Small joinery shops and packing rooms keep asking us for an expandable roller conveyor: unpowered, pulled out when a job needs it, pushed together and parked when it doesn't. One person wheels it over a concrete floor, pulls it open by hand to any length up to at least 1.2 m, and it has to stay at that length. Parked, it should fit a bay 650 mm long, wheels included. Keep the frame under 500 mm wide (wheels may swing outside that) and the whole thing under 20 kg, so one person can lift it into a van.

It carries cartons up to 280 mm wide. The heavy ones weigh 50 kg and are at least 600 mm long; the shortest light ones are 400 mm long. With the 50 kg carton in the middle of the open bed, I don't want the bed hanging more than 10 mm low there. Boards are sometimes wider than the rollers and mustn't catch on the frame. It also has to line up with saw and planer tables anywhere from 600 to 780 mm high, within 2 mm, without tools. Two units should couple end to end, also without tools. It's all indoor use, with sawdust about.

We'd make 5,000 a year, and I need the factory cost at or below €70. We're a tube and strip metalwork shop. Our largest press is 125 tonnes, and final assembly is people at benches with ordinary hand tools, so don't count on careful adjustment there.

---

## What the cartons ask of the bed

A 600 mm carton rests on at least three rollers if the pitch is 200 mm or less. A 400 mm carton then always has two under it. The main load case is 490 N on three rollers near mid-bed, with the bed fully open. For the legs it is the whole load at one end: about 240 N a leg with the bed shut, plus 43 N of own weight. I use 350 N.

## A bed that takes any length

The castors swing about 85 mm from the leg's centre and the end brackets reach 50 mm. The 650 mm bay therefore leaves about 580 mm for the closed bed.

| Layout | At the brief's limits | Result |
|---|---|---|
| Two rigid halves, hinged | 2 × 580 = 1,160 mm; only two lengths | too short |
| Telescoping rails | two stages reach 1,160 mm without overlap, so three are needed; rollers at one level would collide on closing | steps in the bed |
| Rollers on two scissor linkages | one level, even pitch, any length | chosen |

The length over the brackets is 168 mm plus the crosses times the pitch. Five crosses need a 206 mm pitch, which is too wide. Six need 172 mm just to reach 1,200 mm. I take seven, with stops at 169 and 57 mm: 1,351 mm open, 567 mm shut.

## Link length, strength and sag

Links are 222 mm between end holes, so the pivot rows stand 144 mm apart when open. The payload bends each linkage by 139 N × 541 mm − 82 N × 169 mm = 61 N m, which puts 61/0.144 = 424 N into the upper and lower pivots. A 190 mm link would leave 87 mm between the rows and raise that to about 700 N.

At a centre pivot only the two links carry the bending, about 30 N m each. A 23 × 2.5 mm strip with an 8 mm hole has a section modulus of 211 mm³, so the load alone gives about 140 MPa. Uneven sharing and the links' offset raise this to an estimated 220 MPa, still to be tested. That is too close to S235's yield, so the links are S355. Their edges are dished to 4.5 mm deep for sideways stiffness.

Pivot play adds up along the bed: I estimate sag at 30 times the play. Rivets of 7.9 mm in 8 mm holes give 3 mm when empty and about 9 mm under the carton. At the JS10 limits the play is 0.158 mm, which adds 1.7 mm, so it must be held under 0.13 mm.

## Pivots that can be bolted tight

There are 48 pivots a unit, 240,000 a year. Bolts and lock nuts would each need their play set by hand; turned pins cost too much at €70. I use cold-headed hollow shoulder rivets. The 6.4 mm shoulder takes two 2.5 mm links, a 1 mm nylon washer and 0.1 mm of play at each of four faces. M5 bolts and tie rods pass through the 5.3 mm bore and clamp the rivet, never the links.

Each roller's hexagon axle is bolted between two rivets, so the eight axles, with five tie rods, hold the linkages parallel.

## Holding the length

At each stand the upper link ends turn on fixed pivots and the lower ends slide in upright slots. The slots' ends stop the bed both ways, after 71 mm of travel. Shut, the rollers stay 25 mm apart, or about 20 with the play taken up.

A steel bush in each slot sets a wave washer to about 50 N against nylon washers, so the fitter simply tightens the nut. With friction of 0.2 on two faces, the four sliders add 4 × 20 N × 1.17/7 = 13 N to the pull at full length.

## Matching a table

Pins in holes at 25 mm steps could miss a table by 12 mm. A 35 mm tube sliding in a 40 × 1.5 mm tube, clamped by a knob, has no steps. The bore is 37 mm; coats and scale leave about 1.5 mm of play, which passes the weld seam.

At 3 N m the M8 stud pushes with 3/(0.2 × 0.008) = 1,875 N. It grips on two faces, so 350 N needs a friction coefficient of only 0.09.

Roller tops stand 1.5 mm above the leg caps, so wide boards pass over them.

## Coupling two units

Two hooks on the end brackets drop over M5 studs on the next unit. Across the joint the rollers are 68 mm + 60 mm of hook and play + 68 mm = 196 mm apart at most. Hooks 10 mm longer would make that 206 mm, and a 400 mm carton dips into anything over half its length.

## Pieces, materials and processes

| Piece | Material | Process and what it asks |
|---|---|---|
| Outer legs, crossbars, handles | S235 tube | sawn, legs drilled, MIG-welded, powder-coated; a vent for each closed bar |
| Inner legs | S355 tube | sawn, welded to the foot plates, powder-coated |
| Brackets, slot plates, foot plates | S235 strip | compound dies; round outer corners, sound webs |
| Hooks | S235 strip | compound die, zinc |
| Links | S355 strip | blanked, dished, pierced; painted after riveting |
| Rivets, bushes, filler rings | C10C | cold-headed, zinc; linkage rivets painted too |
| Tie rods, axles | 11SMnPb30 bar | turned, zinc |
| Roller shells | S235 tube | sawn, zinc, ends swaged onto the bearings |

The largest blank, the slot plate, has about 710 mm of cut edge: 710 × 2.5 × 350 MPa = 621 kN, or 63 tonnes. A link's 600 mm in S355, at up to 500 MPa, takes 750 kN, or 76 of the press's 125 tonnes, before dishing.

Bought parts are the braked 65 mm castors, flanged conveyor bearings of pressed steel, knobs, caps, scales, clips, washers and standard fasteners.

## Order of assembly

1. Weld and coat the stands and inner legs. Each stand's handle goes on last, with a spacer between the top brackets, as the legs can't spring apart for the bed after that; trials must set the spacer's length.
2. Build the rollers: axle, bearings, swaged ends, clips.
3. Rivet and paint the two linkages.
4. Fix the tie rods and six inner rollers to one linkage, then fit the other over the rods' ends.
5. Bring up the stands and bolt in the four sliders.
6. Drop in the hooks and two end rollers; add the hooks' nuts and the studs.
7. Fit legs with castors, knobs and caps.

## Check against the brief

| Target | Verdict |
|---|---|
| Opens to 1.2 m | met: 1,351 mm |
| 650 mm bay | met: 567 mm over the brackets, about 637 with all castors outward |
| Frame under 500 mm wide | met: 440 mm |
| Under 20 kg | met: stands 8.4 + linkages 4.1 + rollers 3.8 + the rest 1.4 = 17.7 kg |
| 280 mm cartons | met: rollers 320 mm long |
| 600 and 400 mm cartons | met: 169 mm widest pitch, so three and two rollers |
| 50 kg | met for strength by calculation, with the 220 MPa estimate to be tested; met with the bed shut and the carton centred over an end roller, which stands 34 − 26 = 8 mm inside wheels turned inward; met as a carton 20 mm off centre leaves over the end roller, when one bearing takes 490 × 180/320 = 276 N: too much for a 25 kg (245 N) rating, so every roller has bearings rated 35 kg (343 N), which lets the load sit 64 mm off centre |
| Sag under 10 mm | to be tested: about 9 mm estimated, but nearly 11 at the limits of the pivots' fit, which must be tightened first |
| Wide boards clear the frame | met for flat boards lying on the rollers: 1.5 mm, about 1.2 with bolts low in their holes; missed where a wide board tips as it leaves either end and rubs on the leg caps; at both ends, all that stands outside the end rollers must be lowered, as far as trials with tipping boards show |
| 600–780 mm, within 2 mm, no tools | met: 545–860 mm, stepless, 120 mm of tube overlap at the top |
| Opens by hand and stays | to be tested: about 21 N estimated |
| Couples without tools | met, but castors turned toward each other across the joint clash at their pedals, so a label must tell the user to turn them aside |
| Wheeled by one person | not shown: pushed, the bed stays shut on its four swivel castors; pulled, it may open, as the sliders then hold only 80 × 0.27/7 = 3 N, so the lifting catch must hold it here too |
| Indoors, sawdust about | paint and zinc suit dry rooms; sawdust is open: a trial must show whether the bearings and slots need shields |
| 5,000 a year, hand assembly | met at the bench: volume tooling for the pieces, no play to set; the yearly number isn't shown until press, riveting and assembly times are worked out |
| €70 | not costed; headed rivets, stock tube and bought bearings serve it |

Weak spots, and what must change:

- **Tipping when shut.** At full height with castors braked and turned inward, 174 N × 208/860 = 42 N at the top tips the empty unit. Slots that let it shut to a 45 mm pitch would leave only 33 N. With a 50 kg carton on a roller outboard of the stand, (174 × 208 − 490 × 60)/860 = 8 N would do it, so the end rollers stand 34 mm inside the legs, wheels turned inward only 26 mm. Across the bed 174 × 175/860 = 35 N tips the empty unit at any length, so a push test in both directions must show whether the feet have to spread that way. Lengthwise the bay leaves no room for it; if 42 N proves too little there, a label must tell the user to lower the bed to 600 mm before shutting it, where tipping takes 174 × 208/600 = 60 N.
- **Legs.** An inner leg has no pull-out stop. Each needs one just above the 780 mm setting. Its kind has still to be worked out: a pin would need a slot 240 mm long, which can trap a finger, and a spring button must catch across the tubes' 1.5 mm of play. The clamp stud marks the paint and may dimple the tube.
- **Fingers.** The scissors have no guard, and the 20 mm between shut rollers is under the 25 mm that a finger needs (ISO 13854); guards for the links, and a stop at each cross to keep the rollers 25 mm apart, have to be worked out. The crossbars' ends come within 9 mm of the links, so each stand has a handle of its own: a 20 mm bar across the legs' outer faces, 42 mm from the nearest link. The shut bed needs a catch for lifting and pulling; how it holds the two stands together and lets go has still to be worked out.

Next:

1. Work out the lowered ends, the legs' stops, the finger protection and the lifting catch, which the model that follows still lacks; every one holds up its release.
2. Tighten the pivots' fit and repeat the sums, then test a sample for sag, stress, pull, pushes, tipping boards and sawdust.
3. Work out the press, riveting and assembly times, and cost it against the €70.

design.py (build123d, millimetres) builds the pieces and their assembly, and ends with product, the parts list, where each made piece names the folder of its shop programs.

FILE: design.py
"""Expandable roller conveyor: eight rollers on two scissor linkages between two castered stands."""
from math import acos, asin, ceil, cos, degrees, pi, sin, sqrt

from build123d import *


# Stands
WIDTH = 440
LEG_TOP = 700  # above the floor, as set
LEG, LEG_LENGTH, TUBE_R = 40, 450, 3
WALL = 1.5
INNER = 35  # slides past the outer leg's weld seam with its coat and scale on
INNER_LENGTH = 420
CLAMP_PLAY = 0.2  # left between the clamped tubes for their coats
BAR_H = 30
BAR_WALL = 1.2
VENT = 5  # vents the crossbar for welding
HANDLE, HANDLE_UP = 20, 350  # a bar across the legs' outer faces, clear of the links and below the hooks' swing
KNOB_UP = 65
PLATE_T, PLATE_W, PLATE_R = 2.5, 100, 6
EAR = 34  # from the leg's middle to the bracket's holes and the slots
AXIS_DOWN = 11  # roller axes below the leg's top
BRACKET_T, BRACKET_H, BRACKET_SIDE, BRACKET_FOOT = 3, 50, 22, 30
BED_PLAY = 0.1  # at each bracket, for the coats; a spacer holds the brackets against the weld's pull until the handle is on
SLOT_PLATE_H, SLOT_W = 96, 7.4
FOOT, FOOT_T = 31.6, 4
SEAM_R, SEAM_DEEP = 30, 1  # a notch in the foot plate clears the tube's weld seam
CAP_T = 3.5
CAP_DEEP, CAP_SKIN, CAP_RIB = 13, 1.6, 0.9  # the ribs as the tube squeezes them
SCALE_W, SCALE_LENGTH, SCALE_T = 22, 300, 0.25  # a label on each leg's end face
TICK_W, TICK_DEEP, TICK_SHORT, TICK_LONG = 0.6, 0.2, 3.5, 7
TICK_X, TICK_START = 1, 5
TICK_ROWS = ((5, 2, -1), (25.4 / 4, 4, 1))  # step, steps from one long tick to the next, side

# Linkage
CROSSES, LINK_LENGTH = 7, 222
PITCH, PITCH_OPEN, PITCH_SHUT = 165, 169, 57  # the slots' ends stop the bed; shut any further, it would tip more easily
LINK_W, LINK_T, LINK_DEEP, LINK_FLAT, LINK_BEND, LINK_FLARE = 23, 2.5, 4.5, 14, 4, 40  # shallow dishes, riveted back to back
PIVOT_HOLE, RIVET_D = 8, 7.9  # a close fit, as the open bed sags by 30 times this play
RIVET_BORE, RIVET_HEAD, RIVET_HEAD_T, RIVET_R = 5.3, 12, 3, 0.4
RIVET_NECK, RIVET_TAIL, RIVET_TAIL_T, RIVET_MOUTH = 6.3, 8.4, 0.4, 0.6  # rolled over a washer that sits on the shoulder
FACE_PLAY = 0.1  # at each face of a link on its rivet
SHIM_D, SHIM_T = 16, 1  # nylon washer between two links
FILLER_D, FILLER_BORE = 12, 8.4
BUSH_D, BUSH_FLANGE, BUSH_FLANGE_T = 7, 14, 1  # runs in the slot
PAD_BORE, PAD_T, OUTER_PAD_T = 7.2, 0.6, 1.6  # nylon washers on a slot plate's faces; the thick one bridges the slot
WAVE_T, WAVE_HIGH = 0.2, 0.8  # 1 high when free; the bush's length and the plate's coat squeeze it to 50 N
ROD_D, ROD_END = 8, 19
ROD_THREAD, ROD_CHAMFER = 11, 0.6  # M5 ends behind a shoulder
ROD_CROSSES, ROD_JOINTS = (1, 3, 5), (2, 5)  # the middle and lower pivots that carry a tie rod
HOOK_W, HOOK_LENGTH = 25, 56  # keeps the rollers less than 200 apart across the joint
NOTCH_W, NOTCH_FROM, MOUTH_W, MOUTH_AT = 10, 45, 9, 49
STUD_OUT = 19

# Rollers
ROLLER_D, ROLLER_LENGTH = 32, 320
ROLLER_WALL = 1.2
RIM_T, RECESS_D, RECESS_DEEP, BOSS_D, BOSS_SUNK = 2.5, 27, 6, 20, 3  # pressed-steel conveyor bearing with a rolled flange
BEARING_W, WAIST, WAIST_LONG = 12, 0.5, 3  # it goes into the plain tube up to the flange; the tube's end is swaged into its waist
RACE_D, RACE_SUNK, RACE_BORE = 13, 2, 8.2  # its inner ring has a hexagon bore
AXLE_FLATS, TAP_DRILL, TAP_DEEP, DRILL_DEEP = 8, 4.2, 12, 16  # hexagon bar: a spanner holds it beside the roller
CLIP_GROOVE, CLIP_D, CLIP_T, GROOVE_W = 7, 14, 0.9, 1  # E-clip 7, DIN 6799
ROLLER_FLOAT = 0.4  # at each clip, so that the balls take no thrust from the bolts

# Bought parts
M5, M5_PITCH, M5_FLATS, M5_HEAD, M5_HOLE = 5, 0.8, 8, 3.5, 5.5
AXLE_BOLT, BRACKET_BOLT, LONG_BOLT = 20, 25, 30  # class 8.8; 3 N m on the hollow rivets
WASHER_D, WASHER_BORE, WASHER_T = 12, 6.4, 1.6
NUT_H, THIN_NUT_H, LOCK_NUT_H = 4.7, 2.5, 6.2
M8, M8_PITCH = 8, 1.25
M10, M10_FLATS, M10_NUT_H = 10, 16, 8.4
CLAMP_NUT_FLATS, CLAMP_NUT_H, KNOB_HOLE = 14, 6.5, 10.5  # weld nut M8, DIN 929, and the hole for its pilot
FOOT_NUT_FLATS, FOOT_NUT_H, FOOT_HOLE = 17, 8, 12.5  # weld nut M10, DIN 929, likewise
PILOT_H, PILOT_PLAY = 1, 0.1
KNOB_D, KNOB_H, KNOB_GRIP, KNOB_HUB, KNOB_LOBES, KNOB_STUD, KNOB_ANCHOR = 40, 25, 15, 16, 6, 20, 15
WHEEL_D, WHEEL_W, HUB_D, WHEEL_AXLE = 65, 24, 48, 8
CASTOR_H, TRAIL, CUP_D, CUP_H, KING_PIN = 90, 26, 44, 6, 12
FORK_W, FORK_T, STEM_HEX, STEM_LENGTH, STEM_SHOWN = 33, 2, 6, 31, 15  # M10 x 25 stem over its hexagon
PEDAL_X, PEDAL_Z, PEDAL_REACH, PEDAL_PIN = 52, -22, 84, 5
PEDAL_DOWN = 39  # on the tyre, past centre
SWIVELS = (203, 196, 162, 160)  # the way each wheel trails

# Places that follow
LEG_Y = (WIDTH - LEG) / 2
FACE_Y = LEG_Y - LEG / 2  # the legs' inner faces
PLATE_Y, BRACKET_Y = FACE_Y - PLATE_T, FACE_Y - BRACKET_T
INNER_Y = LEG_Y + (LEG - INNER) / 2 - WALL - CLAMP_PLAY
LEG_Z = LEG_TOP - LEG_LENGTH
INNER_Z = CASTOR_H + STEM_SHOWN
AXIS_Z = LEG_TOP - AXIS_DOWN
SPAN = 2 * EAR + CROSSES * PITCH
DROP, DROP_OPEN, DROP_SHUT = (sqrt(LINK_LENGTH**2 - p**2) for p in (PITCH, PITCH_OPEN, PITCH_SHUT))
SLOPE, SLOPE_OPEN, SLOPE_SHUT = (degrees(acos(p / LINK_LENGTH)) for p in (PITCH, PITCH_OPEN, PITCH_SHUT))
SLOT_LENGTH = DROP_SHUT - DROP_OPEN + BUSH_D
SLOT_Z = AXIS_Z - (DROP_SHUT + DROP_OPEN) / 2
BAR_Z = SLOT_Z - (SLOT_PLATE_H + BAR_H) / 2
BACK = SHIM_T / 2 + FACE_PLAY  # from a linkage's middle to the back of a link
RIVET_GRIP = 2 * (BACK + LINK_T + FACE_PLAY)  # from the head to the shoulder
HEAD_Y = BRACKET_Y - BED_PLAY  # the rivets' outer ends
LINK_Y = HEAD_Y - RIVET_HEAD_T - RIVET_GRIP / 2  # the middle of each linkage
WASHER_Y = LINK_Y - RIVET_GRIP / 2 - WASHER_T
TAIL_Y = WASHER_Y - RIVET_TAIL_T  # the rivets' inner ends, on which the axles and tie rods seat
FILLER_LENGTH = LINK_T + SHIM_T
BUSH_LENGTH = PAD_T + PLATE_T + OUTER_PAD_T + WAVE_HIGH
SHELL_LENGTH = ROLLER_LENGTH - 2 * RIM_T
CLIP_Y = ROLLER_LENGTH / 2 - RACE_SUNK + ROLLER_FLOAT
WHEEL_Z = WHEEL_D / 2 - CASTOR_H

UP = (Align.CENTER, Align.CENTER, Align.MIN)
DOWN = (Align.CENTER, Align.CENTER, Align.MAX)


def tube(w, h, wall, length):
    with BuildPart() as part:
        with BuildSketch():
            RectangleRounded(w, h, TUBE_R)
            RectangleRounded(w - 2 * wall, h - 2 * wall, TUBE_R - wall, mode=Mode.SUBTRACT)
        extrude(amount=length)
    return part.part


def make_ring(outside, bore, length):
    with BuildPart() as ring:
        Cylinder(outside / 2, length, align=UP)
        Hole(bore / 2)
    return ring.part


def make_outer_leg():
    with BuildPart() as leg:
        add(tube(LEG, LEG, WALL, LEG_LENGTH))
        with BuildSketch(Plane.XZ):
            with Locations((0, KNOB_UP)):
                Circle(KNOB_HOLE / 2)
            with Locations((0, BAR_Z - LEG_Z)):
                Circle(VENT / 2)
        extrude(amount=LEG, mode=Mode.SUBTRACT)
    return leg.part


def make_inner_leg():
    return tube(INNER, INNER, WALL, INNER_LENGTH)


def make_crossbar():
    return tube(LEG, BAR_H, BAR_WALL, 2 * FACE_Y)


def make_handle():
    return tube(HANDLE, HANDLE, BAR_WALL, 2 * LEG_Y)


def make_top_bracket():
    with BuildPart() as bracket:
        with BuildSketch() as outline:
            half = [(PLATE_W / 2, 0), (PLATE_W / 2, -BRACKET_SIDE), (BRACKET_FOOT / 2, -BRACKET_H)]
            Polygon(*[(-x, y) for x, y in half], *half[::-1], align=None)
            fillet(outline.vertices(), PLATE_R)
        extrude(amount=BRACKET_T)
        with Locations((-EAR, -AXIS_DOWN), (EAR, -AXIS_DOWN)):
            Hole(M5_HOLE / 2)
    return bracket.part


def make_slot_plate():
    with BuildPart() as plate:
        with BuildSketch():
            RectangleRounded(PLATE_W, SLOT_PLATE_H, PLATE_R)
            with Locations((-EAR, 0), (EAR, 0)):
                SlotOverall(SLOT_LENGTH, SLOT_W, rotation=90, mode=Mode.SUBTRACT)
        extrude(amount=PLATE_T)
    return plate.part


def make_foot_plate():
    with BuildPart() as plate:
        with BuildSketch() as outline:
            Rectangle(FOOT, FOOT)
            with Locations((0, FOOT / 2 + SEAM_R - SEAM_DEEP)):
                Circle(SEAM_R, mode=Mode.SUBTRACT)
            fillet(outline.vertices(), TUBE_R - WALL)
        extrude(amount=FOOT_T)
        Hole(FOOT_HOLE / 2)
    return plate.part


def ticks():
    """Each tick's height and its two ends: millimetres left of the middle, inches right of it."""
    return [(TICK_START + k * step, side * TICK_X, side * (TICK_X + (TICK_SHORT if k % group else TICK_LONG)))
            for step, group, side in TICK_ROWS for k in range(int((SCALE_LENGTH - TICK_START) / (step * group)) * group)]


def make_height_scale():
    with BuildPart() as scale:
        Box(SCALE_W, SCALE_LENGTH, SCALE_T, align=(Align.CENTER, Align.MIN, Align.MIN))
        with BuildSketch(Plane.XY.offset(SCALE_T)):
            for y, x0, x1 in ticks():
                with Locations(((x0 + x1) / 2, y)):
                    Rectangle(abs(x1 - x0), TICK_W)
        extrude(amount=-TICK_DEEP, mode=Mode.SUBTRACT)
    return scale.part


def link_face(lift, radius, top):
    """Half of the room above one face of the link: a flat web, a bend, and a rim that flares up to the height top."""
    with BuildSketch() as section:
        with BuildLine():
            web = Line((0, lift), (LINK_FLAT / 2, lift))
            bend = JernArc(web @ 1, (1, 0), radius, LINK_FLARE)
            rim = PolarLine(bend @ 1, top - (bend @ 1).Y, LINK_FLARE, length_mode=LengthMode.VERTICAL)
            Polyline(rim @ 1, (0, top), (0, lift))
        make_face()
    return section.sketch


def dish(section):
    """A half section run along the link and round its end."""
    with BuildPart() as part:
        with BuildSketch(Plane.YZ.offset(LINK_LENGTH / 2)):
            add(section)
        revolve(axis=Axis((LINK_LENGTH / 2, 0, 0), (0, 0, -1)), revolution_arc=180)
        with BuildSketch(Plane.YZ):
            add(section)
            mirror(about=Plane.YZ)
        extrude(amount=LINK_LENGTH / 2)
        mirror(about=Plane.YZ)
    return part.part


def make_link():
    back, hollow = link_face(0, LINK_BEND + LINK_T, LINK_DEEP), link_face(LINK_T, LINK_BEND, LINK_DEEP)
    with BuildSketch() as section:
        add(back)
        add(hollow, mode=Mode.SUBTRACT)
        Rectangle(LINK_W, LINK_W, mode=Mode.INTERSECT)  # the rim is trimmed
    with BuildPart() as link:
        add(dish(section.sketch))
        with GridLocations(LINK_LENGTH / 2, 0, 3, 1):
            Hole(PIVOT_HOLE / 2)
    return link.part


def make_hollow_rivet():
    """A shoulder rivet as set, with the head's underside on z = 0; the bore passes an M5 bolt."""
    with BuildPart() as rivet:
        Cylinder(RIVET_HEAD / 2, RIVET_HEAD_T, align=UP)
        fillet(rivet.edges().sort_by(Axis.Z)[-1], RIVET_R)
        Cylinder(RIVET_D / 2, RIVET_GRIP, align=DOWN)
        Cylinder(RIVET_NECK / 2, RIVET_GRIP + WASHER_T, align=DOWN)
        with Locations((0, 0, -RIVET_GRIP - WASHER_T)):
            Cylinder(RIVET_TAIL / 2, RIVET_TAIL_T, align=DOWN)
        Hole(RIVET_BORE / 2)
        fillet(rivet.faces().sort_by(Axis.Z)[0].inner_wires()[0].edges(), RIVET_MOUTH)
    return rivet.part


def make_filler_ring():
    return make_ring(FILLER_D, FILLER_BORE, FILLER_LENGTH)


def make_slider_bush():
    """Its small end, on z = 0, is bolted tight on a rivet's head."""
    with BuildPart() as bush:
        Cylinder(BUSH_D / 2, BUSH_LENGTH, align=UP)
        with Locations((0, 0, BUSH_LENGTH)):
            Cylinder(BUSH_FLANGE / 2, BUSH_FLANGE_T, align=UP)
        Hole(RIVET_BORE / 2)
    return bush.part


def make_wave_washer():
    wave = (WAVE_HIGH - WAVE_T) / 2
    turns = [k * pi / 18 for k in range(36)]
    rims = [Edge.make_spline([(d / 2 * cos(a), d / 2 * sin(a), wave * (1 + cos(3 * a))) for a in turns], periodic=True)
            for d in (PAD_BORE, BUSH_FLANGE)]
    with BuildPart() as washer:
        extrude(Face.make_surface_from_curves(*rims), amount=WAVE_T, dir=(0, 0, 1))
    return washer.part


def make_tie_rod():
    with BuildPart() as rod:
        Cylinder(M5 / 2, 2 * (TAIL_Y + ROD_END))
        chamfer(rod.edges().filter_by(GeomType.CIRCLE), ROD_CHAMFER)
        Cylinder(ROD_D / 2, 2 * TAIL_Y)
    return rod.part


def make_hook():
    with BuildPart() as hook:
        with BuildSketch() as outline:
            SlotCenterPoint((0, -HOOK_LENGTH / 2), (0, 0), HOOK_W)
            SlotCenterPoint((0, -(NOTCH_FROM + HOOK_LENGTH) / 2), (0, -NOTCH_FROM), NOTCH_W, mode=Mode.SUBTRACT)
            with Locations((HOOK_W / 2, -MOUTH_AT)):
                Rectangle(HOOK_W, MOUTH_W, mode=Mode.SUBTRACT)
            fillet([v for v in outline.vertices() if abs(abs(v.Y + MOUTH_AT) - MOUTH_W / 2) < 0.01], 2)
        extrude(amount=LINK_T)
        Hole(PIVOT_HOLE / 2)
    return hook.part


def make_roller_shell():
    r, bore, end = ROLLER_D / 2, ROLLER_D / 2 - ROLLER_WALL, SHELL_LENGTH / 2
    with BuildPart() as shell:
        with BuildSketch(Plane.XZ):
            Polygon((bore, 0), (r, 0), (r, end - WAIST_LONG), (r - WAIST, end), (bore - WAIST, end), (bore, end - WAIST_LONG), align=None)
            mirror(about=Plane.XZ)
        revolve(axis=Axis.Z)
    return shell.part


def make_axle():
    with BuildPart() as axle:
        with BuildSketch():
            RegularPolygon(AXLE_FLATS / 2, 6, major_radius=False)
        extrude(amount=TAIL_Y)
        with BuildSketch(Plane.XY.offset(CLIP_Y + CLIP_T)):
            Circle(AXLE_FLATS)
            Circle(CLIP_GROOVE / 2, mode=Mode.SUBTRACT)
        extrude(amount=-GROOVE_W, mode=Mode.SUBTRACT)
        with Locations((0, 0, TAIL_Y)):
            CounterBoreHole(TAP_DRILL / 2, M5 / 2, TAP_DEEP, DRILL_DEEP)
        mirror(about=Plane.XY)
    return axle.part


def make_bearing_outer():
    """The flange's face lies on z = 0."""
    flange, skirt, bore = ROLLER_D / 2 - WAIST, ROLLER_D / 2 - ROLLER_WALL, RACE_D / 2 + 0.5
    with BuildPart() as ring:
        with BuildSketch(Plane.XZ) as section:
            Polygon((bore, -BEARING_W), (skirt, -BEARING_W), (skirt, -RIM_T - WAIST_LONG), (skirt - WAIST, -RIM_T), (flange, -RIM_T), (flange, 0),
                    (RECESS_D / 2, 0), (RECESS_D / 2, -RECESS_DEEP), (BOSS_D / 2, -RECESS_DEEP), (BOSS_D / 2, -BOSS_SUNK), (bore, -BOSS_SUNK), align=None)
            fillet([v for v in section.vertices() if round(-v.Y, 1) in (0, BOSS_SUNK, RECESS_DEEP, BEARING_W)], 0.9)
        revolve(axis=Axis.Z)
    return ring.part


def make_bearing_inner():
    with BuildPart() as ring:
        with BuildSketch(Plane.XY.offset(-BEARING_W)):
            Circle(RACE_D / 2)
            RegularPolygon(RACE_BORE / 2, 6, major_radius=False, mode=Mode.SUBTRACT)
        extrude(amount=BEARING_W - RACE_SUNK)
    return ring.part


def make_clip():
    with BuildPart() as clip:
        add(make_ring(CLIP_D, CLIP_GROOVE, CLIP_T))
        Box(CLIP_D, 0.85 * CLIP_GROOVE, CLIP_T, align=(Align.MIN, Align.CENTER, Align.MIN), mode=Mode.SUBTRACT)
    return clip.part


def hexagon(flats, height):
    with BuildPart() as part:
        Cylinder(flats / sqrt(3) + 0.01, height, align=UP)
        chamfer(part.edges().filter_by(GeomType.CIRCLE), flats * 0.07)
        with BuildSketch():
            RegularPolygon(flats / 2, 6, major_radius=False)
        extrude(amount=height, mode=Mode.INTERSECT)
    return part.part


def make_bolt(length):
    with BuildPart() as bolt:
        add(hexagon(M5_FLATS, M5_HEAD))
        Cylinder(M5 / 2, length, align=DOWN)
        chamfer(bolt.edges().sort_by(Axis.Z)[0], 0.6)
    return bolt.part


def make_nut(thread, flats, height, collar=0):
    with BuildPart() as nut:
        add(hexagon(flats, height))
        if collar:  # holds the nylon insert
            with Locations((0, 0, height)):
                Cone(flats * 0.47, flats * 0.4, collar, align=UP)
        Hole(thread / 2)
    return nut.part


def make_weld_nut(thread, flats, height, hole):
    with BuildPart() as nut:
        add(hexagon(flats, height - PILOT_H))
        Cylinder((hole - PILOT_PLAY) / 2, PILOT_H, align=DOWN)
        Hole(thread / 2)
    return nut.part


def make_leg_cap():
    inside = LEG - 2 * WALL
    with BuildPart() as cap:
        with BuildSketch():
            RectangleRounded(LEG, LEG, TUBE_R)
        extrude(amount=CAP_T)
        fillet(cap.faces().sort_by(Axis.Z)[-1].edges(), 1)
        with BuildSketch(*[Plane.XY.offset(-CAP_DEEP * k / 4) for k in (1, 2, 3)]):
            RectangleRounded(inside, inside, TUBE_R - WALL)
        extrude(amount=-CAP_RIB)
        with BuildSketch():
            Rectangle(inside - 2, inside - 2)
        extrude(amount=-CAP_DEEP)
        Box(inside - 2 - 2 * CAP_SKIN, inside - 2 - 2 * CAP_SKIN, CAP_DEEP, align=DOWN, mode=Mode.SUBTRACT)
    return cap.part


def make_knob_grip():
    with BuildPart() as knob:
        with BuildSketch(Plane.XY.offset(KNOB_H)) as star:
            Circle(KNOB_D / 2)
            with PolarLocations(KNOB_D * 0.6, KNOB_LOBES):
                Circle(KNOB_D * 0.19, mode=Mode.SUBTRACT)
            fillet(star.vertices(), KNOB_D * 0.1)
        extrude(amount=-KNOB_GRIP)
        fillet(knob.faces().sort_by(Axis.Z)[-1].edges(), 1.5)
        Cylinder(KNOB_D * 0.36, KNOB_H - 3, align=UP, mode=Mode.SUBTRACT)  # hollow back
        Cylinder(KNOB_HUB / 2, KNOB_H - 3, align=UP)
        Cylinder(M8 / 2, KNOB_ANCHOR, align=UP, mode=Mode.SUBTRACT)
    return knob.part


def make_knob_stud():
    with BuildPart() as stud:
        with Locations((0, 0, -KNOB_STUD)):
            Cylinder(M8 / 2, KNOB_STUD + KNOB_ANCHOR, align=UP)
        chamfer(stud.edges().sort_by(Axis.Z)[0], 0.75)
    return stud.part


def make_castor_head():
    with BuildPart() as head:
        Cylinder(CUP_D / 2, CUP_H, align=DOWN)
        fillet(head.edges().sort_by(Axis.Z)[-1], 2.5)
        Cylinder(CUP_D * 0.32, 2, align=DOWN, mode=Mode.SUBTRACT)  # dished round the stem
        with Locations((0, 0, -2)):
            add(hexagon(M10_FLATS, STEM_HEX + 2))
        Cylinder(M10 / 2, STEM_LENGTH, align=UP)
        with Locations((0, 0, -CUP_H)):
            Cylinder(KING_PIN / 2, FORK_T + 0.4, align=DOWN)
        with Locations((0, 0, -CUP_H - FORK_T - 0.4)):
            Cylinder(KING_PIN / 2 + 3, 2, align=DOWN)
    return head.part

def make_castor_fork():
    top, nose = -CUP_H - 0.2, -CUP_D / 2
    with BuildPart() as fork:
        with BuildSketch(Plane.XZ) as side:
            Polygon((nose, top), (nose + 3, top - 20), (TRAIL - 4, WHEEL_Z - 14), (TRAIL + 10, WHEEL_Z - 6), (TRAIL + 3, PEDAL_Z - 4),
                    (PEDAL_X + 5, PEDAL_Z - 5), (PEDAL_X + 4, PEDAL_Z + 5), (PEDAL_X - 10, PEDAL_Z + 8), (CUP_D / 2, top), align=None)
            fillet([v for v in side.vertices() if v.Y < PEDAL_Z and v.X < PEDAL_X], 7)
            fillet([v for v in side.vertices() if v.X > PEDAL_X], 3.5)
        extrude(amount=CUP_D / 2, both=True)
        with BuildSketch(Plane.XY.offset(top)) as plan:
            SlotCenterPoint((PEDAL_X / 2 + 10, 0), (nose + FORK_W / 2 + 2, 0), FORK_W)
        extrude(amount=-CASTOR_H, mode=Mode.INTERSECT)
        with BuildSketch(Plane.XY.offset(top)):
            offset(plan.sketch, -FORK_T)
        extrude(amount=-CASTOR_H, mode=Mode.SUBTRACT)
        with BuildSketch(Plane.XZ):  # bridge between the cheeks
            Polygon((0, top), (0, top - FORK_T), (CUP_D / 2, top - FORK_T), (PEDAL_X - 10, PEDAL_Z + 8 - FORK_T),
                    (PEDAL_X - 10, PEDAL_Z + 8), (CUP_D / 2, top), align=None)
        extrude(amount=FORK_W / 2, both=True)
        with Locations((0, 0, top)):
            Cylinder(CUP_D / 2 - 1, FORK_T, align=DOWN)
            Cylinder(KING_PIN / 2 + 0.1, FORK_T, align=DOWN, mode=Mode.SUBTRACT)
        for x, z, d in ((TRAIL, WHEEL_Z, WHEEL_AXLE), (PEDAL_X, PEDAL_Z, PEDAL_PIN - 1), (PEDAL_X - 16, PEDAL_Z + 3, PEDAL_PIN - 1)):
            with Locations(Location((x, 0, z), (90, 0, 0))):  # axle and brake rivets
                Cylinder(d / 2, FORK_W)
                with Locations((0, 0, FORK_W / 2 + d / 8), (0, 0, -FORK_W / 2 - d / 8)):
                    Cylinder(d * 0.75, d / 4)
        with BuildSketch(Plane.XZ.offset(FORK_W / 2), Plane.XZ.offset(-FORK_W / 2 - WHEEL_AXLE / 4)):  # sockets in the axle's heads
            with Locations((TRAIL, WHEEL_Z)):
                RegularPolygon(WHEEL_AXLE / 3, 6)
        extrude(amount=WHEEL_AXLE / 4, mode=Mode.SUBTRACT)
    return fork.part

def make_castor_pedal():
    """The toe of its cheeks meets the tyre when it is trodden down."""
    wide = FORK_W - 2 * FORK_T - 0.4
    with BuildPart() as pedal:
        with BuildSketch(Plane.XZ):
            with Locations((PEDAL_X, PEDAL_Z)):
                Polygon((-9, 8), (-9, 6), (-4, 2), (-4, -4), (6, -8), (9, -12), (12, -5), (PEDAL_REACH - PEDAL_X, 0),
                        (PEDAL_REACH - PEDAL_X, 2), align=None)
                Circle((PEDAL_PIN - 0.8) / 2, mode=Mode.SUBTRACT)
        extrude(amount=wide / 2, both=True)
        with BuildSketch(Plane.XZ):  # hollow under the tread plate
            with Locations((PEDAL_X, PEDAL_Z)):
                Polygon((12, -5), (PEDAL_REACH - PEDAL_X, -5), (PEDAL_REACH - PEDAL_X, 0), (12, 3), align=None)
        extrude(amount=wide / 2 - FORK_T, both=True, mode=Mode.SUBTRACT)
    return pedal.part


def make_castor_hub():
    with BuildPart() as hub:
        Cylinder(HUB_D / 2, WHEEL_W)
        with BuildSketch(Plane.XY.offset(WHEEL_W / 2), Plane.XY.offset(-WHEEL_W / 2)):
            Circle(HUB_D / 2 - 4)
            Circle(HUB_D / 2 - 5.5, mode=Mode.SUBTRACT)
        extrude(amount=2, both=True, mode=Mode.SUBTRACT)  # gap round the thread guards
        Cylinder(WHEEL_AXLE, FORK_W - 2 * FORK_T - 0.4)
        Hole(WHEEL_AXLE / 2 + 0.1)
    return hub.part


def make_castor_tyre():
    with BuildPart() as tyre:
        Cylinder(WHEEL_D / 2, WHEEL_W)
        fillet(tyre.edges().filter_by(GeomType.CIRCLE), 7)
        Hole(HUB_D / 2)
    return tyre.part


# Pivots as (x, z, the body that carries the rivet). Link "fall" drops toward the far stand, "rise" climbs.
SIDES = (-1, 1)
LOW_Z = AXIS_Z - DROP
TOPS = [(-EAR, AXIS_Z, "stand"), (EAR, AXIS_Z, "stand"),
        *[(EAR + k * PITCH, AXIS_Z, f"fall {k + 1}") for k in range(1, CROSSES)], (SPAN - EAR, AXIS_Z, "far stand")]
LOWS = [(EAR + k * PITCH, LOW_Z, f"fall {k}" if k else "rise 1") for k in range(CROSSES + 1)]
MIDS = [(EAR + (k + 0.5) * PITCH, AXIS_Z - DROP / 2, f"fall {k + 1}") for k in range(CROSSES)]
PIVOTS = TOPS + LOWS + MIDS
HOOKS, LINKED, SLIDERS = PIVOTS[:1], PIVOTS[1:], [LOWS[0], LOWS[-1]]
ROLLERS = TOPS[1:]  # none on the hooks' axis, outboard of the stand, where a carton would help to tip the shut bed
ON_BRACKETS, ON_LINKS = [TOPS[0], TOPS[1], TOPS[-1]], TOPS[2:-1]
ON_PLATES = ON_BRACKETS + SLIDERS  # one link or hook on the rivet, and a filler ring
DOUBLES = [p for p in PIVOTS if p not in ON_PLATES]
RODS = [MIDS[k] for k in ROD_CROSSES] + [LOWS[k] for k in ROD_JOINTS]
LEGS = [(x, s) for x in (0, SPAN) for s in SIDES]


def outward(x, y, z, s):
    """A place y from the middle on side s, its z axis pointing out of the product."""
    return Pos(x, s * y, z) * Rot(-90 * s, 0, 0)


def both(points, y):
    return [outward(x, y, z, s) for x, z, *_ in points for s in SIDES]


def upright(x, y, z, s, thickness):
    """A plate on side s that fills y to y + thickness, its own y pointing up."""
    return Pos(x, s * (y + thickness / 2) + thickness / 2, z) * Rot(90, 0, 0)


if __name__ == "__main__":
    outer_leg, inner_leg, crossbar, handle = make_outer_leg(), make_inner_leg(), make_crossbar(), make_handle()
    bracket, slot_plate, foot_plate, scale_strip = make_top_bracket(), make_slot_plate(), make_foot_plate(), make_height_scale()
    link, rivet, filler, tie_rod, hook = make_link(), make_hollow_rivet(), make_filler_ring(), make_tie_rod(), make_hook()
    shell, axle, outer_ring, inner_ring, clip = make_roller_shell(), make_axle(), make_bearing_outer(), make_bearing_inner(), make_clip()
    shim, washer = make_ring(SHIM_D, FILLER_BORE, SHIM_T), make_ring(WASHER_D, WASHER_BORE, WASHER_T)
    bush, wave_washer = make_slider_bush(), make_wave_washer()
    pad, outer_pad = (make_ring(BUSH_FLANGE, PAD_BORE, t) for t in (PAD_T, OUTER_PAD_T))
    axle_bolt, bracket_bolt, long_bolt = make_bolt(AXLE_BOLT), make_bolt(BRACKET_BOLT), make_bolt(LONG_BOLT)
    lock_nut, thin_nut = make_nut(M5, M5_FLATS, NUT_H, LOCK_NUT_H - NUT_H), make_nut(M5, M5_FLATS, THIN_NUT_H)
    hook_nut = make_nut(M5, M5_FLATS, NUT_H)
    clamp_nut, jam_nut = make_weld_nut(M8, CLAMP_NUT_FLATS, CLAMP_NUT_H, KNOB_HOLE), make_nut(M10, M10_FLATS, M10_NUT_H)
    foot_nut = make_weld_nut(M10, FOOT_NUT_FLATS, FOOT_NUT_H, FOOT_HOLE)
    cap, grip, stud = make_leg_cap(), make_knob_grip(), make_knob_stud()
    head, fork, pedal, hub, tyre = make_castor_head(), make_castor_fork(), make_castor_pedal(), make_castor_hub(), make_castor_tyre()

    flip = Rot(180, 0, 0)
    feet = [Pos(x, s * INNER_Y, INNER_Z) for x, s in LEGS]
    castors = [foot * Pos(0, 0, -STEM_SHOWN) * Rot(0, 0, a) for foot, a in zip(feet, SWIVELS)]
    wheels = [place * Location((TRAIL, 0, WHEEL_Z), (90, 0, 0)) for place in castors]
    knobs = [outward(x, INNER_Y - INNER / 2 - KNOB_STUD, LEG_Z + KNOB_UP, s) * flip for x, s in LEGS]
    studs = [(SPAN + EAR, AXIS_Z)]
    # A filler ring stands where the second link would: behind a link, and outboard of a hook, which so clears the next unit's stud nut
    fillers = [Pos(x, s * LINK_Y + way * (RIVET_GRIP / 2 - FILLER_LENGTH), z) * Rot(-90 * way, 0, 0)
               for (x, z, _), ways in zip(ON_PLATES, ((-1, 1), (1, 1), (-1, -1), (-1, -1), (1, 1))) for s, way in zip(SIDES, ways)]

    assembly = Compound(children=[
        *[Pos(x, s * LEG_Y, LEG_Z) * Rot(0, 0, 90 - 90 * s) * outer_leg for x, s in LEGS],  # Outer leg
        *[outward(x, -FACE_Y, BAR_Z, 1) * crossbar for x in (0, SPAN)],  # Crossbar
        *[outward(x, -LEG_Y, LEG_Z + HANDLE_UP, 1) * handle for x in (-(LEG + HANDLE) / 2, SPAN + (LEG + HANDLE) / 2)],  # Handle
        *[upright(x, BRACKET_Y, LEG_TOP, s, BRACKET_T) * bracket for x, s in LEGS],  # Top bracket
        *[upright(x, PLATE_Y, SLOT_Z, s, PLATE_T) * slot_plate for x, s in LEGS],  # Slot plate
        *[outward(x, FACE_Y, LEG_Z + KNOB_UP, s) * flip * clamp_nut for x, s in LEGS],  # Clamp nut
        *[Pos(x, s * LEG_Y, LEG_TOP) * cap for x, s in LEGS],  # Leg cap
        *[place * grip for place in knobs],  # Knob grip
        *[place * stud for place in knobs],  # Knob stud
        *[place * inner_leg for place in feet],  # Inner leg
        *[place * foot_plate for place in feet],  # Foot plate
        *[place * Pos(0, 0, FOOT_T) * foot_nut for place in feet],  # Foot nut
        *[place * Pos(0, 0, -M10_NUT_H) * jam_nut for place in feet],  # Jam nut
        *[place * Rot(0, 0, 90 if x else -90) * Location((0, -INNER / 2, 1), (90, 0, 0)) * scale_strip for place, (x, _) in zip(feet, LEGS)],  # Height scale
        *[place * head for place in castors],  # Castor head
        *[place * fork for place in castors],  # Castor fork
        *[place * pedal for place in castors],  # Castor pedal
        *[place * hub for place in wheels],  # Castor hub
        *[place * tyre for place in wheels],  # Castor tyre
        *[Pos(x, s * LINK_Y + way * BACK, z) * Rot(0, -way * SLOPE, 0) * Rot(-90 * way, 0, 0) * link
          for way in SIDES for x, z, _ in MIDS for s in SIDES],  # Link
        *[place * rivet for place in both(LINKED, HEAD_Y - RIVET_HEAD_T)],  # Hollow rivet
        *[place * washer for place in both(LINKED, WASHER_Y)],  # Rivet washer
        *[place * shim for place in both(DOUBLES, LINK_Y - SHIM_T / 2)],  # Pivot washer
        *[place * filler for place in fillers],  # Filler ring
        *[upright(-EAR, LINK_Y - BACK - LINK_T, AXIS_Z, s, LINK_T) * hook for s in SIDES],  # Hook
        *[place * rivet for place in both(HOOKS, HEAD_Y - RIVET_HEAD_T)],  # Hook rivet
        *[place * washer for place in both(HOOKS, WASHER_Y)],  # Hook washer
        *[place * flip * hook_nut for place in both(HOOKS, TAIL_Y)],  # Hook nut
        *[outward(x, 0, z, 1) * tie_rod for x, z, _ in RODS],  # Tie rod
        *[place * lock_nut for place in both(RODS, HEAD_Y)],  # Rod nut
        *[outward(x, 0, z, 1) * shell for x, z, _ in ROLLERS],  # Roller shell
        *[outward(x, 0, z, 1) * axle for x, z, _ in ROLLERS],  # Axle
        *[place * outer_ring for place in both(ROLLERS, ROLLER_LENGTH / 2)],  # Bearing outer ring
        *[place * inner_ring for place in both(ROLLERS, ROLLER_LENGTH / 2)],  # Bearing inner ring
        *[place * clip for place in both(ROLLERS, CLIP_Y)],  # Axle clip
        *[place * axle_bolt for place in both(ON_LINKS, HEAD_Y)],  # Axle bolt with thread lock
        *[place * bracket_bolt for place in both(ON_BRACKETS, FACE_Y)],  # Bracket bolt with thread lock
        *[place * pad for place in both(SLIDERS, HEAD_Y)],  # Friction washer
        *[place * outer_pad for place in both(SLIDERS, FACE_Y)],  # Outer friction washer
        *[place * wave_washer for place in both(SLIDERS, FACE_Y + OUTER_PAD_T)],  # Wave washer
        *[place * bush for place in both(SLIDERS, HEAD_Y)],  # Slider bush
        *[place * long_bolt for place in both(SLIDERS, HEAD_Y + BUSH_LENGTH + BUSH_FLANGE_T)],  # Slider bolt
        *[place * flip * lock_nut for place in both(SLIDERS, TAIL_Y)],  # Slider nut
        *[place * flip * long_bolt for place in both(studs, BRACKET_Y - STUD_OUT)],  # Joining stud
        *[place * flip * thin_nut for place in both(studs, BRACKET_Y)],  # Stud thin nut
        *[place * lock_nut for place in both(studs, FACE_Y)],  # Stud lock nut
    ])

    X, Y, Z = [1, 0, 0], [0, 1, 0], [0, 0, 1]
    STAND = ("Outer leg", "Top bracket", "Slot plate", "Clamp nut", "Leg cap")
    CASTOR = ("Castor head", "Castor fork", "Castor pedal", "Castor hub", "Castor tyre")
    BEARING = ("Bearing outer ring", "Bearing inner ring")
    BOLT, END_BOLT = "Axle bolt with thread lock", "Bracket bolt with thread lock"
    OUTSIDE = ("Outer friction washer", "Wave washer", "Slider bush", "Slider bolt")
    # Pieces that stand at some pivots, one copy on each side
    RIDERS = {"Hollow rivet": LINKED, "Rivet washer": LINKED, "Hook rivet": HOOKS, "Hook washer": HOOKS, "Pivot washer": DOUBLES,
              "Filler ring": ON_PLATES, "Rod nut": RODS, "Hook nut": HOOKS,
              "Bearing inner ring": ROLLERS, "Axle clip": ROLLERS, BOLT: ON_LINKS, END_BOLT: ON_BRACKETS,
              **{piece: SLIDERS for piece in (*OUTSIDE, "Friction washer", "Slider nut")}}

    def names(pieces, *numbers):
        return [f"{piece}-{n}" for piece in ([pieces] if isinstance(pieces, str) else pieces) for n in numbers]

    def at(piece, pivots, sides=SIDES):
        return [f"{piece}-{2 * RIDERS[piece].index(p) + 1 + (s > 0)}" for p in pivots for s in sides]

    def links(way, k, sides=SIDES):
        return [f"Link-{(way == 'rise') * 2 * CROSSES + 2 * k - (s < 0)}" for s in sides]

    def hinge(name, on, moves, x, z, y=0, axis=Y, **more):
        return {"name": name, "type": "hinge", "on": on, "moves": moves, "at": [x, y, z], "axis": axis, **more}

    def put(copies, way=None, travel=30):
        return {"put": copies, "from": list(way), "travel": travel} if way else {"put": copies}

    def made(folder, material, finish, **more):
        return {"folder": folder, "material": material, "finish": finish, **more}

    def thread(male, d, pitch, z0, z1):
        return {"male": male, "d": d, "pitch": pitch, "from": [0, 0, z0], "to": [0, 0, z1]}

    bodies = {"stand": names(STAND, 1, 2) + ["Crossbar-1", "Handle-1"],
              "far stand": names(STAND, 3, 4) + ["Crossbar-2", "Handle-2"] + names(("Joining stud", "Stud thin nut", "Stud lock nut"), 1, 2)}
    joints, loops, joins, stops, order = [], [], [], [], []

    # Stands: MIG-welded, then coated
    for n, (x, s) in enumerate(LEGS, 1):
        joins += [[f"{piece}-{n}", f"Outer leg-{n}", "weld"] for piece in ("Top bracket", "Slot plate", "Clamp nut")]
        joins += [[f"{bar}-{(n + 1) // 2}", f"Outer leg-{n}", "weld"] for bar in ("Crossbar", "Handle")]
        joins.append([f"Leg cap-{n}", f"Outer leg-{n}", "press"])
    for n in (1, 2):
        steps = [put([f"Crossbar-{n}"])]
        for m, s in zip((2 * n - 1, 2 * n), SIDES):
            steps += [put([f"Outer leg-{m}"], (0, s, 0)), put(names(STAND[1:4], m), (0, -s, 0))]
        steps.append(put([f"Handle-{n}"], (2 * n - 3, 0, 0)))
        order.append({"group": f"stand {n}", "steps": steps})

    # Scissor linkages: riveted, then painted. Axles and tie rods make both sides move as one, and the bed runs straight.
    for k in range(1, CROSSES + 1):
        bodies[f"fall {k}"], bodies[f"rise {k}"] = links("fall", k), links("rise", k)
        if k == 1:
            joints.append(hinge("close", "stand", "fall 1", EAR, AXIS_Z, range=[SLOPE_OPEN - SLOPE, SLOPE_SHUT - SLOPE],
                                holds_by=["Friction washer-1", "Slot plate-1"]))  # all four sliders and the castors' brakes hold it
        else:
            joints.append(hinge(f"top {k}", f"rise {k - 1}", f"fall {k}", *TOPS[k][:2]))
            loops.append({"between": [f"fall {k - 1}", f"rise {k}"], "at": [LOWS[k - 1][0], 0, LOW_Z], "axis": Y})
        joints.append(hinge(f"cross {k}", f"fall {k}", f"rise {k}", *MIDS[k - 1][:2]))
    joints.append(hinge("far top", f"rise {CROSSES}", "far stand", *TOPS[-1][:2]))
    loops += [{"type": "slot", "between": [stand, body], "at": [x, 0, z], "axis": Y, "along": Z}
              for stand, (x, z, body) in zip(("stand", "far stand"), SLIDERS)]
    stops += [{"joint": "close", "at": slope - SLOPE, "between": ["Slider bush-1", "Slot plate-1"]} for slope in (SLOPE_OPEN, SLOPE_SHUT)]
    for piece, pivots in RIDERS.items():
        for p in pivots:
            bodies[p[2]] += at(piece, [p])
    for n, p in enumerate(RODS, 1):
        bodies[p[2]].append(f"Tie rod-{n}")
    joins += [[a, b, "stake"] for a, b in zip(at("Hollow rivet", LINKED), at("Rivet washer", LINKED))]  # both links turn between head and washer
    for s in SIDES:
        inner, outer = ([c for k in range(1, CROSSES + 1) for c in links(way, k, [s])] for way in ("rise", "fall")[::-s])
        order.append({"group": f"linkage {s}", "steps": [
            put(inner), put(at("Pivot washer", DOUBLES, [s]), (0, s, 0)), put(outer, (0, s, 0)),
            put(at("Filler ring", [TOPS[1], LOWS[-1]], [s]), Y), put(at("Filler ring", [TOPS[-1], LOWS[0]], [s]), (0, -1, 0)),
            put(at("Rivet washer", LINKED, [s]), (0, -s, 0)), put(at("Hollow rivet", LINKED, [s]), (0, s, 0))]})

    # Hooks
    for n, (s, beside) in enumerate(zip(SIDES, (FILLER_D, LINK_W)), 1):
        bodies[f"hook {n}"] = [f"Hook-{n}"]
        meets = ceil(degrees(asin((HOOK_W + beside) / (4 * EAR))))  # swung right over, it lies on the next pivot
        joints.append(hinge(f"hook {n}", "stand", f"hook {n}", -EAR, AXIS_Z, s * LINK_Y, range=[meets - 90, 270 - meets], holds_by="hand"))
        joins.append([f"Hook rivet-{n}", f"Hook washer-{n}", "stake"])
        order.append({"group": f"hook {n}", "steps": [put([f"Hook washer-{n}"]),
                                                      *[put(names(piece, n), (0, s, 0)) for piece in ("Hook", "Filler ring", "Hook rivet")]]})

    # Rollers
    for n, (x, z, body) in enumerate(ROLLERS, 1):
        ends = (2 * n - 1, 2 * n)
        bodies[body].append(f"Axle-{n}")
        bodies[f"roller {n}"] = [f"Roller shell-{n}"] + names("Bearing outer ring", *ends)
        joints.append(hinge(f"roller {n}", body, f"roller {n}", x, z))
        steps = [put([f"Roller shell-{n}"]), put([f"Axle-{n}"], Y, 350)]
        for m, s in zip(ends, SIDES):
            joins.append([f"Bearing outer ring-{m}", f"Roller shell-{n}", "crimp"])
            steps += [put(names(BEARING, m), (0, s, 0)), put([f"Axle clip-{m}"], (-1, 0, 0))]
        order.append({"group": f"roller {n}", "steps": steps})

    # Legs, clamps and castors. A leg pulls right out; its scale ends at the highest setting, where 120 of the tubes overlap.
    for n, ((x, s), castor, angle) in enumerate(zip(LEGS, castors, SWIVELS), 1):
        stand, y = "far stand" if x else "stand", s * INNER_Y
        across = list(Vector(Y).rotate(Axis.Z, angle))
        wheel_at, pedal_at = ((castor * Pos(*p)).position for p in ((TRAIL, 0, WHEEL_Z), (PEDAL_X, 0, PEDAL_Z)))
        bodies |= {f"knob {n}": names(("Knob grip", "Knob stud"), n),
                   f"leg {n}": names(("Inner leg", "Foot plate", "Foot nut", "Jam nut", "Height scale", "Castor head"), n),
                   f"fork {n}": [f"Castor fork-{n}"], f"pedal {n}": [f"Castor pedal-{n}"], f"wheel {n}": names(CASTOR[3:], n)}
        joints += [
            {"name": f"knob {n}", "type": "screw", "on": stand, "moves": f"knob {n}", "at": [x, y, LEG_Z + KNOB_UP], "axis": [0, -s, 0],
             "pitch": M8_PITCH, "range": [0, 9 * 360], "comes_out": True},
            {"name": f"leg {n}", "type": "slide", "on": stand, "moves": f"leg {n}", "at": [x, y, LEG_Z], "axis": [0, 0, -1],
             "range": [CASTOR_H - LEG_Z, INNER_Z + INNER_LENGTH - LEG_Z], "after": {f"knob {n}": 360}, "holds_by": names(("Knob stud", "Inner leg"), n),
             "comes_out": True, "lifted": True},
            hinge(f"swivel {n}", f"leg {n}", f"fork {n}", x, CASTOR_H, y, Z),
            hinge(f"wheel {n}", f"fork {n}", f"wheel {n}", wheel_at.X, wheel_at.Z, wheel_at.Y, across),
            hinge(f"brake {n}", f"fork {n}", f"pedal {n}", pedal_at.X, pedal_at.Z, pedal_at.Y, across, range=[0, PEDAL_DOWN],
                  holds_by=names(("Castor pedal", "Castor fork"), n))]
        stops.append({"joint": f"leg {n}", "at": CASTOR_H - LEG_Z, "between": names(("Castor head", "Outer leg"), n)})
        joins += [[f"Foot nut-{n}", f"Foot plate-{n}", "weld"], [f"Foot plate-{n}", f"Inner leg-{n}", "weld"],
                  [f"Height scale-{n}", f"Inner leg-{n}", "glue"]]
        order += [{"group": f"castor {n}", "steps": [put(names(CASTOR, n)), put([f"Jam nut-{n}"], Z)]},
                  {"group": f"leg {n}", "steps": [put([f"Foot plate-{n}"]), put([f"Foot nut-{n}"], Z), put([f"Inner leg-{n}"], Z),
                                                  put([f"Height scale-{n}"], (1 if x else -1, 0, 0)), put([f"@castor {n}"], (0, 0, -1))]}]

    # Rods and inner rollers are made fast on one linkage, and the rods' ends guide the other. The end rollers drop in between the stands' brackets.
    order += [put(["@linkage -1"]), put(names("Tie rod", *range(1, len(RODS) + 1)), Y), put(at("Rod nut", RODS, [-1]), (0, -1, 0))]
    for p in ON_LINKS:
        order += [put([f"@roller {ROLLERS.index(p) + 1}"], Y), put(at(BOLT, [p], [-1]), (0, -1, 0))]
    order += [put(["@linkage 1"], Y), put(at("Rod nut", RODS, [1]) + at(BOLT, ON_LINKS, [1]), Y)]
    order += [put(["@stand 1"], (-1, 0, 0), 100), put(["@stand 2"], X, 100), put(at("Friction washer", SLIDERS), Z)]
    for s in SIDES:
        order += [put(at(piece, SLIDERS, [s]), (0, s, 0), 40) for piece in OUTSIDE] + [put(at("Slider nut", SLIDERS, [s]), (0, -s, 0))]
    order += [put([f"@{group}"], Z, 100) for group in ("hook 1", "hook 2", "roller 1", f"roller {len(ROLLERS)}")]
    for n, s in enumerate(SIDES, 1):
        order += [put(at(END_BOLT, ON_BRACKETS, [s]), (0, s, 0), 40), put(at("Hook nut", HOOKS, [s]), (0, -s, 0)),
                  {"group": f"stud {n}", "steps": [put([f"Joining stud-{n}"]), put([f"Stud thin nut-{n}"], (0, s, 0))]},
                  put([f"@stud {n}"], (0, -s, 0)), put([f"Stud lock nut-{n}"], (0, s, 0))]
    for n, (x, s) in enumerate(LEGS, 1):
        order += [put([f"@leg {n}"], (0, 0, -1), 300), put(names(("Knob grip", "Knob stud"), n), (0, -s, 0)), put([f"Leg cap-{n}"], Z)]

    STEEL, GREY, ORANGE, ZINC = "mild steel S235", "#9b9e95 paint", "#d9541c paint", "zinc steel"
    STRONG, HEADING, TURNING = "structural steel S355", "cold-heading steel C10C", "free-cutting steel 11SMnPb30"
    KNOB = "star knob 40, six lobes, M8x20 stud"
    ROLLER_END = "conveyor roller ball bearing, pressed steel, flanged, for tube 32 x 1.2, hexagon bore 8, 35 kg"
    WHEEL = "swivel castor 65 x 24, M10 x 25, brake, 50 kg"
    rolled = degrees(CROSSES * (PITCH - PITCH_SHUT) / (WHEEL_D / 2))
    every = lambda joint, value, count=4: {f"{joint} {n}": value for n in range(1, count + 1)}
    product = {
        "name": "Expandable roller conveyor",
        "yearly": 5000,
        "pieces": {
            "Outer leg": made("outer_leg", STEEL, GREY),
            "Inner leg": made("inner_leg", STRONG, GREY),
            "Crossbar": made("crossbar", STEEL, GREY),
            "Handle": made("handle", STEEL, GREY),
            "Top bracket": made("top_bracket", STEEL, GREY),
            "Slot plate": made("slot_plate", STEEL, GREY),
            "Foot plate": made("foot_plate", STEEL, GREY),
            "Hook": made("hook", STEEL, ZINC),
            "Link": made("link", STRONG, ORANGE),
            "Hollow rivet": made("hollow_rivet", HEADING, ORANGE, set=True),
            "Hook rivet": made("hollow_rivet", HEADING, ZINC, set=True),
            "Filler ring": made("filler_ring", HEADING, ZINC),
            "Slider bush": made("slider_bush", HEADING, ZINC),
            "Tie rod": made("tie_rod", TURNING, ZINC,
                            threads=[thread(True, M5, M5_PITCH, s * (TAIL_Y + ROD_END), s * (TAIL_Y + ROD_END - ROD_THREAD)) for s in SIDES]),
            "Roller shell": made("roller_shell", STEEL, ZINC, set=True),
            "Axle": made("axle", TURNING, ZINC,
                         threads=[thread(False, M5, M5_PITCH, s * TAIL_Y, s * (TAIL_Y - TAP_DEEP)) for s in SIDES]),
            **{ring: {"bought": ROLLER_END, "material": ZINC, "finish": ZINC, "grams": grams} for ring, grams in zip(BEARING, (16, 6))},
            **{bolt: {"bought": "ISO4017 M5x30"} for bolt in ("Slider bolt", "Joining stud")},
            **{nut: {"bought": "ISO7040 M5"} for nut in ("Rod nut", "Slider nut", "Stud lock nut")},
            BOLT: {"bought": "ISO4017 M5x20"},
            END_BOLT: {"bought": "ISO4017 M5x25"},
            "Axle clip": {"bought": "DIN6799 7"},
            "Stud thin nut": {"bought": "ISO4035 M5"},
            "Jam nut": {"bought": "ISO4032 M10"},
            "Hook nut": {"bought": "ISO4032 M5"},
            "Rivet washer": {"bought": "ISO7089 M6", "material": ZINC, "finish": ORANGE},
            "Hook washer": {"bought": "ISO7089 M6"},
            **{piece: {"bought": f"plastic washer M7, 7.2 x 14 x {t}, nylon", "material": "PA6", "finish": "white plastic", "grams": grams}
               for piece, t, grams in (("Friction washer", PAD_T, 0.1), ("Outer friction washer", OUTER_PAD_T, 0.2))},
            "Wave washer": {"bought": "wave spring washer 7.2 x 14 x 0.2, for 7 mm shaft, 50 N", "material": "spring steel",
                            "finish": "bright steel", "grams": 0.2, "flexible": True},

            "Height scale": {"bought": "self-adhesive measuring tape, mm and inch, 22 x 300, laminated", "material": "PET",
                             "finish": "white plastic", "inside": "black plastic", "grams": 2},
            "Pivot washer": {"bought": "plastic washer M8, 8.4 x 16 x 1, thin, nylon", "material": "PA6", "finish": "white plastic", "grams": 0.2},
            "Clamp nut": {"bought": "weld nut M8, DIN 929", "material": STEEL, "finish": GREY, "grams": 6,
                          "threads": [thread(False, M8, M8_PITCH, -PILOT_H, CLAMP_NUT_H - PILOT_H)]},
            "Foot nut": {"bought": "weld nut M10, DIN 929", "material": STEEL, "finish": GREY, "grams": 10,
                         "threads": [thread(False, M10, 1.5, -PILOT_H, FOOT_NUT_H - PILOT_H)]},
            "Leg cap": {"bought": "ribbed insert with a flat head for square tube 40 x 1.5", "material": "polyethylene", "finish": "black plastic", "grams": 9},
            "Knob grip": {"bought": KNOB, "material": "PA6-GF30", "finish": "black plastic", "grams": 16},
            "Knob stud": {"bought": KNOB, "material": ZINC, "finish": ZINC, "grams": 14, "threads": [thread(True, M8, M8_PITCH, 0, -KNOB_STUD)]},
            "Castor head": {"bought": WHEEL, "material": ZINC, "finish": ZINC, "grams": 65, "threads": [thread(True, M10, 1.5, STEM_HEX, STEM_LENGTH)]},
            "Castor fork": {"bought": WHEEL, "material": ZINC, "finish": ZINC, "grams": 115},
            "Castor pedal": {"bought": WHEEL, "material": ZINC, "finish": ZINC, "grams": 25},
            "Castor hub": {"bought": WHEEL, "material": "PP", "finish": "#a9bcc2 plastic", "grams": 30},
            "Castor tyre": {"bought": WHEEL, "material": "rubber", "finish": "#5c5c5a plastic", "grams": 35},
        },
        "bodies": bodies, "joins": joins, "joints": joints, "loops": loops, "stops": stops, "order": order,
        "carries": [{"on": names("Roller shell", 3, 4, 5), "newtons": 490}],  # the whole rating as one carton near the middle
        "show": [
            {"move": {"close": SLOPE_SHUT - SLOPE, "wheel 3": rolled, "wheel 4": rolled}, "seconds": 1.3},
            {"move": {"close": 0, "wheel 3": 0, "wheel 4": 0}, "seconds": 1.3},
            {"move": every("knob", 360), "seconds": 0.3},
            {"move": every("leg", -80), "seconds": 0.6},
            {"move": every("leg", 0), "seconds": 0.6},
            {"move": every("knob", 0), "seconds": 0.3},
            {"move": every("brake", PEDAL_DOWN) | every("hook", 90, 2), "seconds": 0.7},
            {"move": every("roller", 720, len(ROLLERS)), "seconds": 1.2, "steady": True},
        ],
        "tolerances": {"Link": {"features": [{"at": [k * LINK_LENGTH / 2, 0, LINK_T / 2], "d": PIVOT_HOLE, "size": "JS10"} for k in (-1, 0, 1)]},
                       "Hollow rivet": {"features": [{"at": [RIVET_D / 2, 0, -RIVET_GRIP / 2], "size": "js10"}]}},
        "spec": {"size": [1300, None, AXIS_Z + ROLLER_D / 2], "grams": 17690},
    }
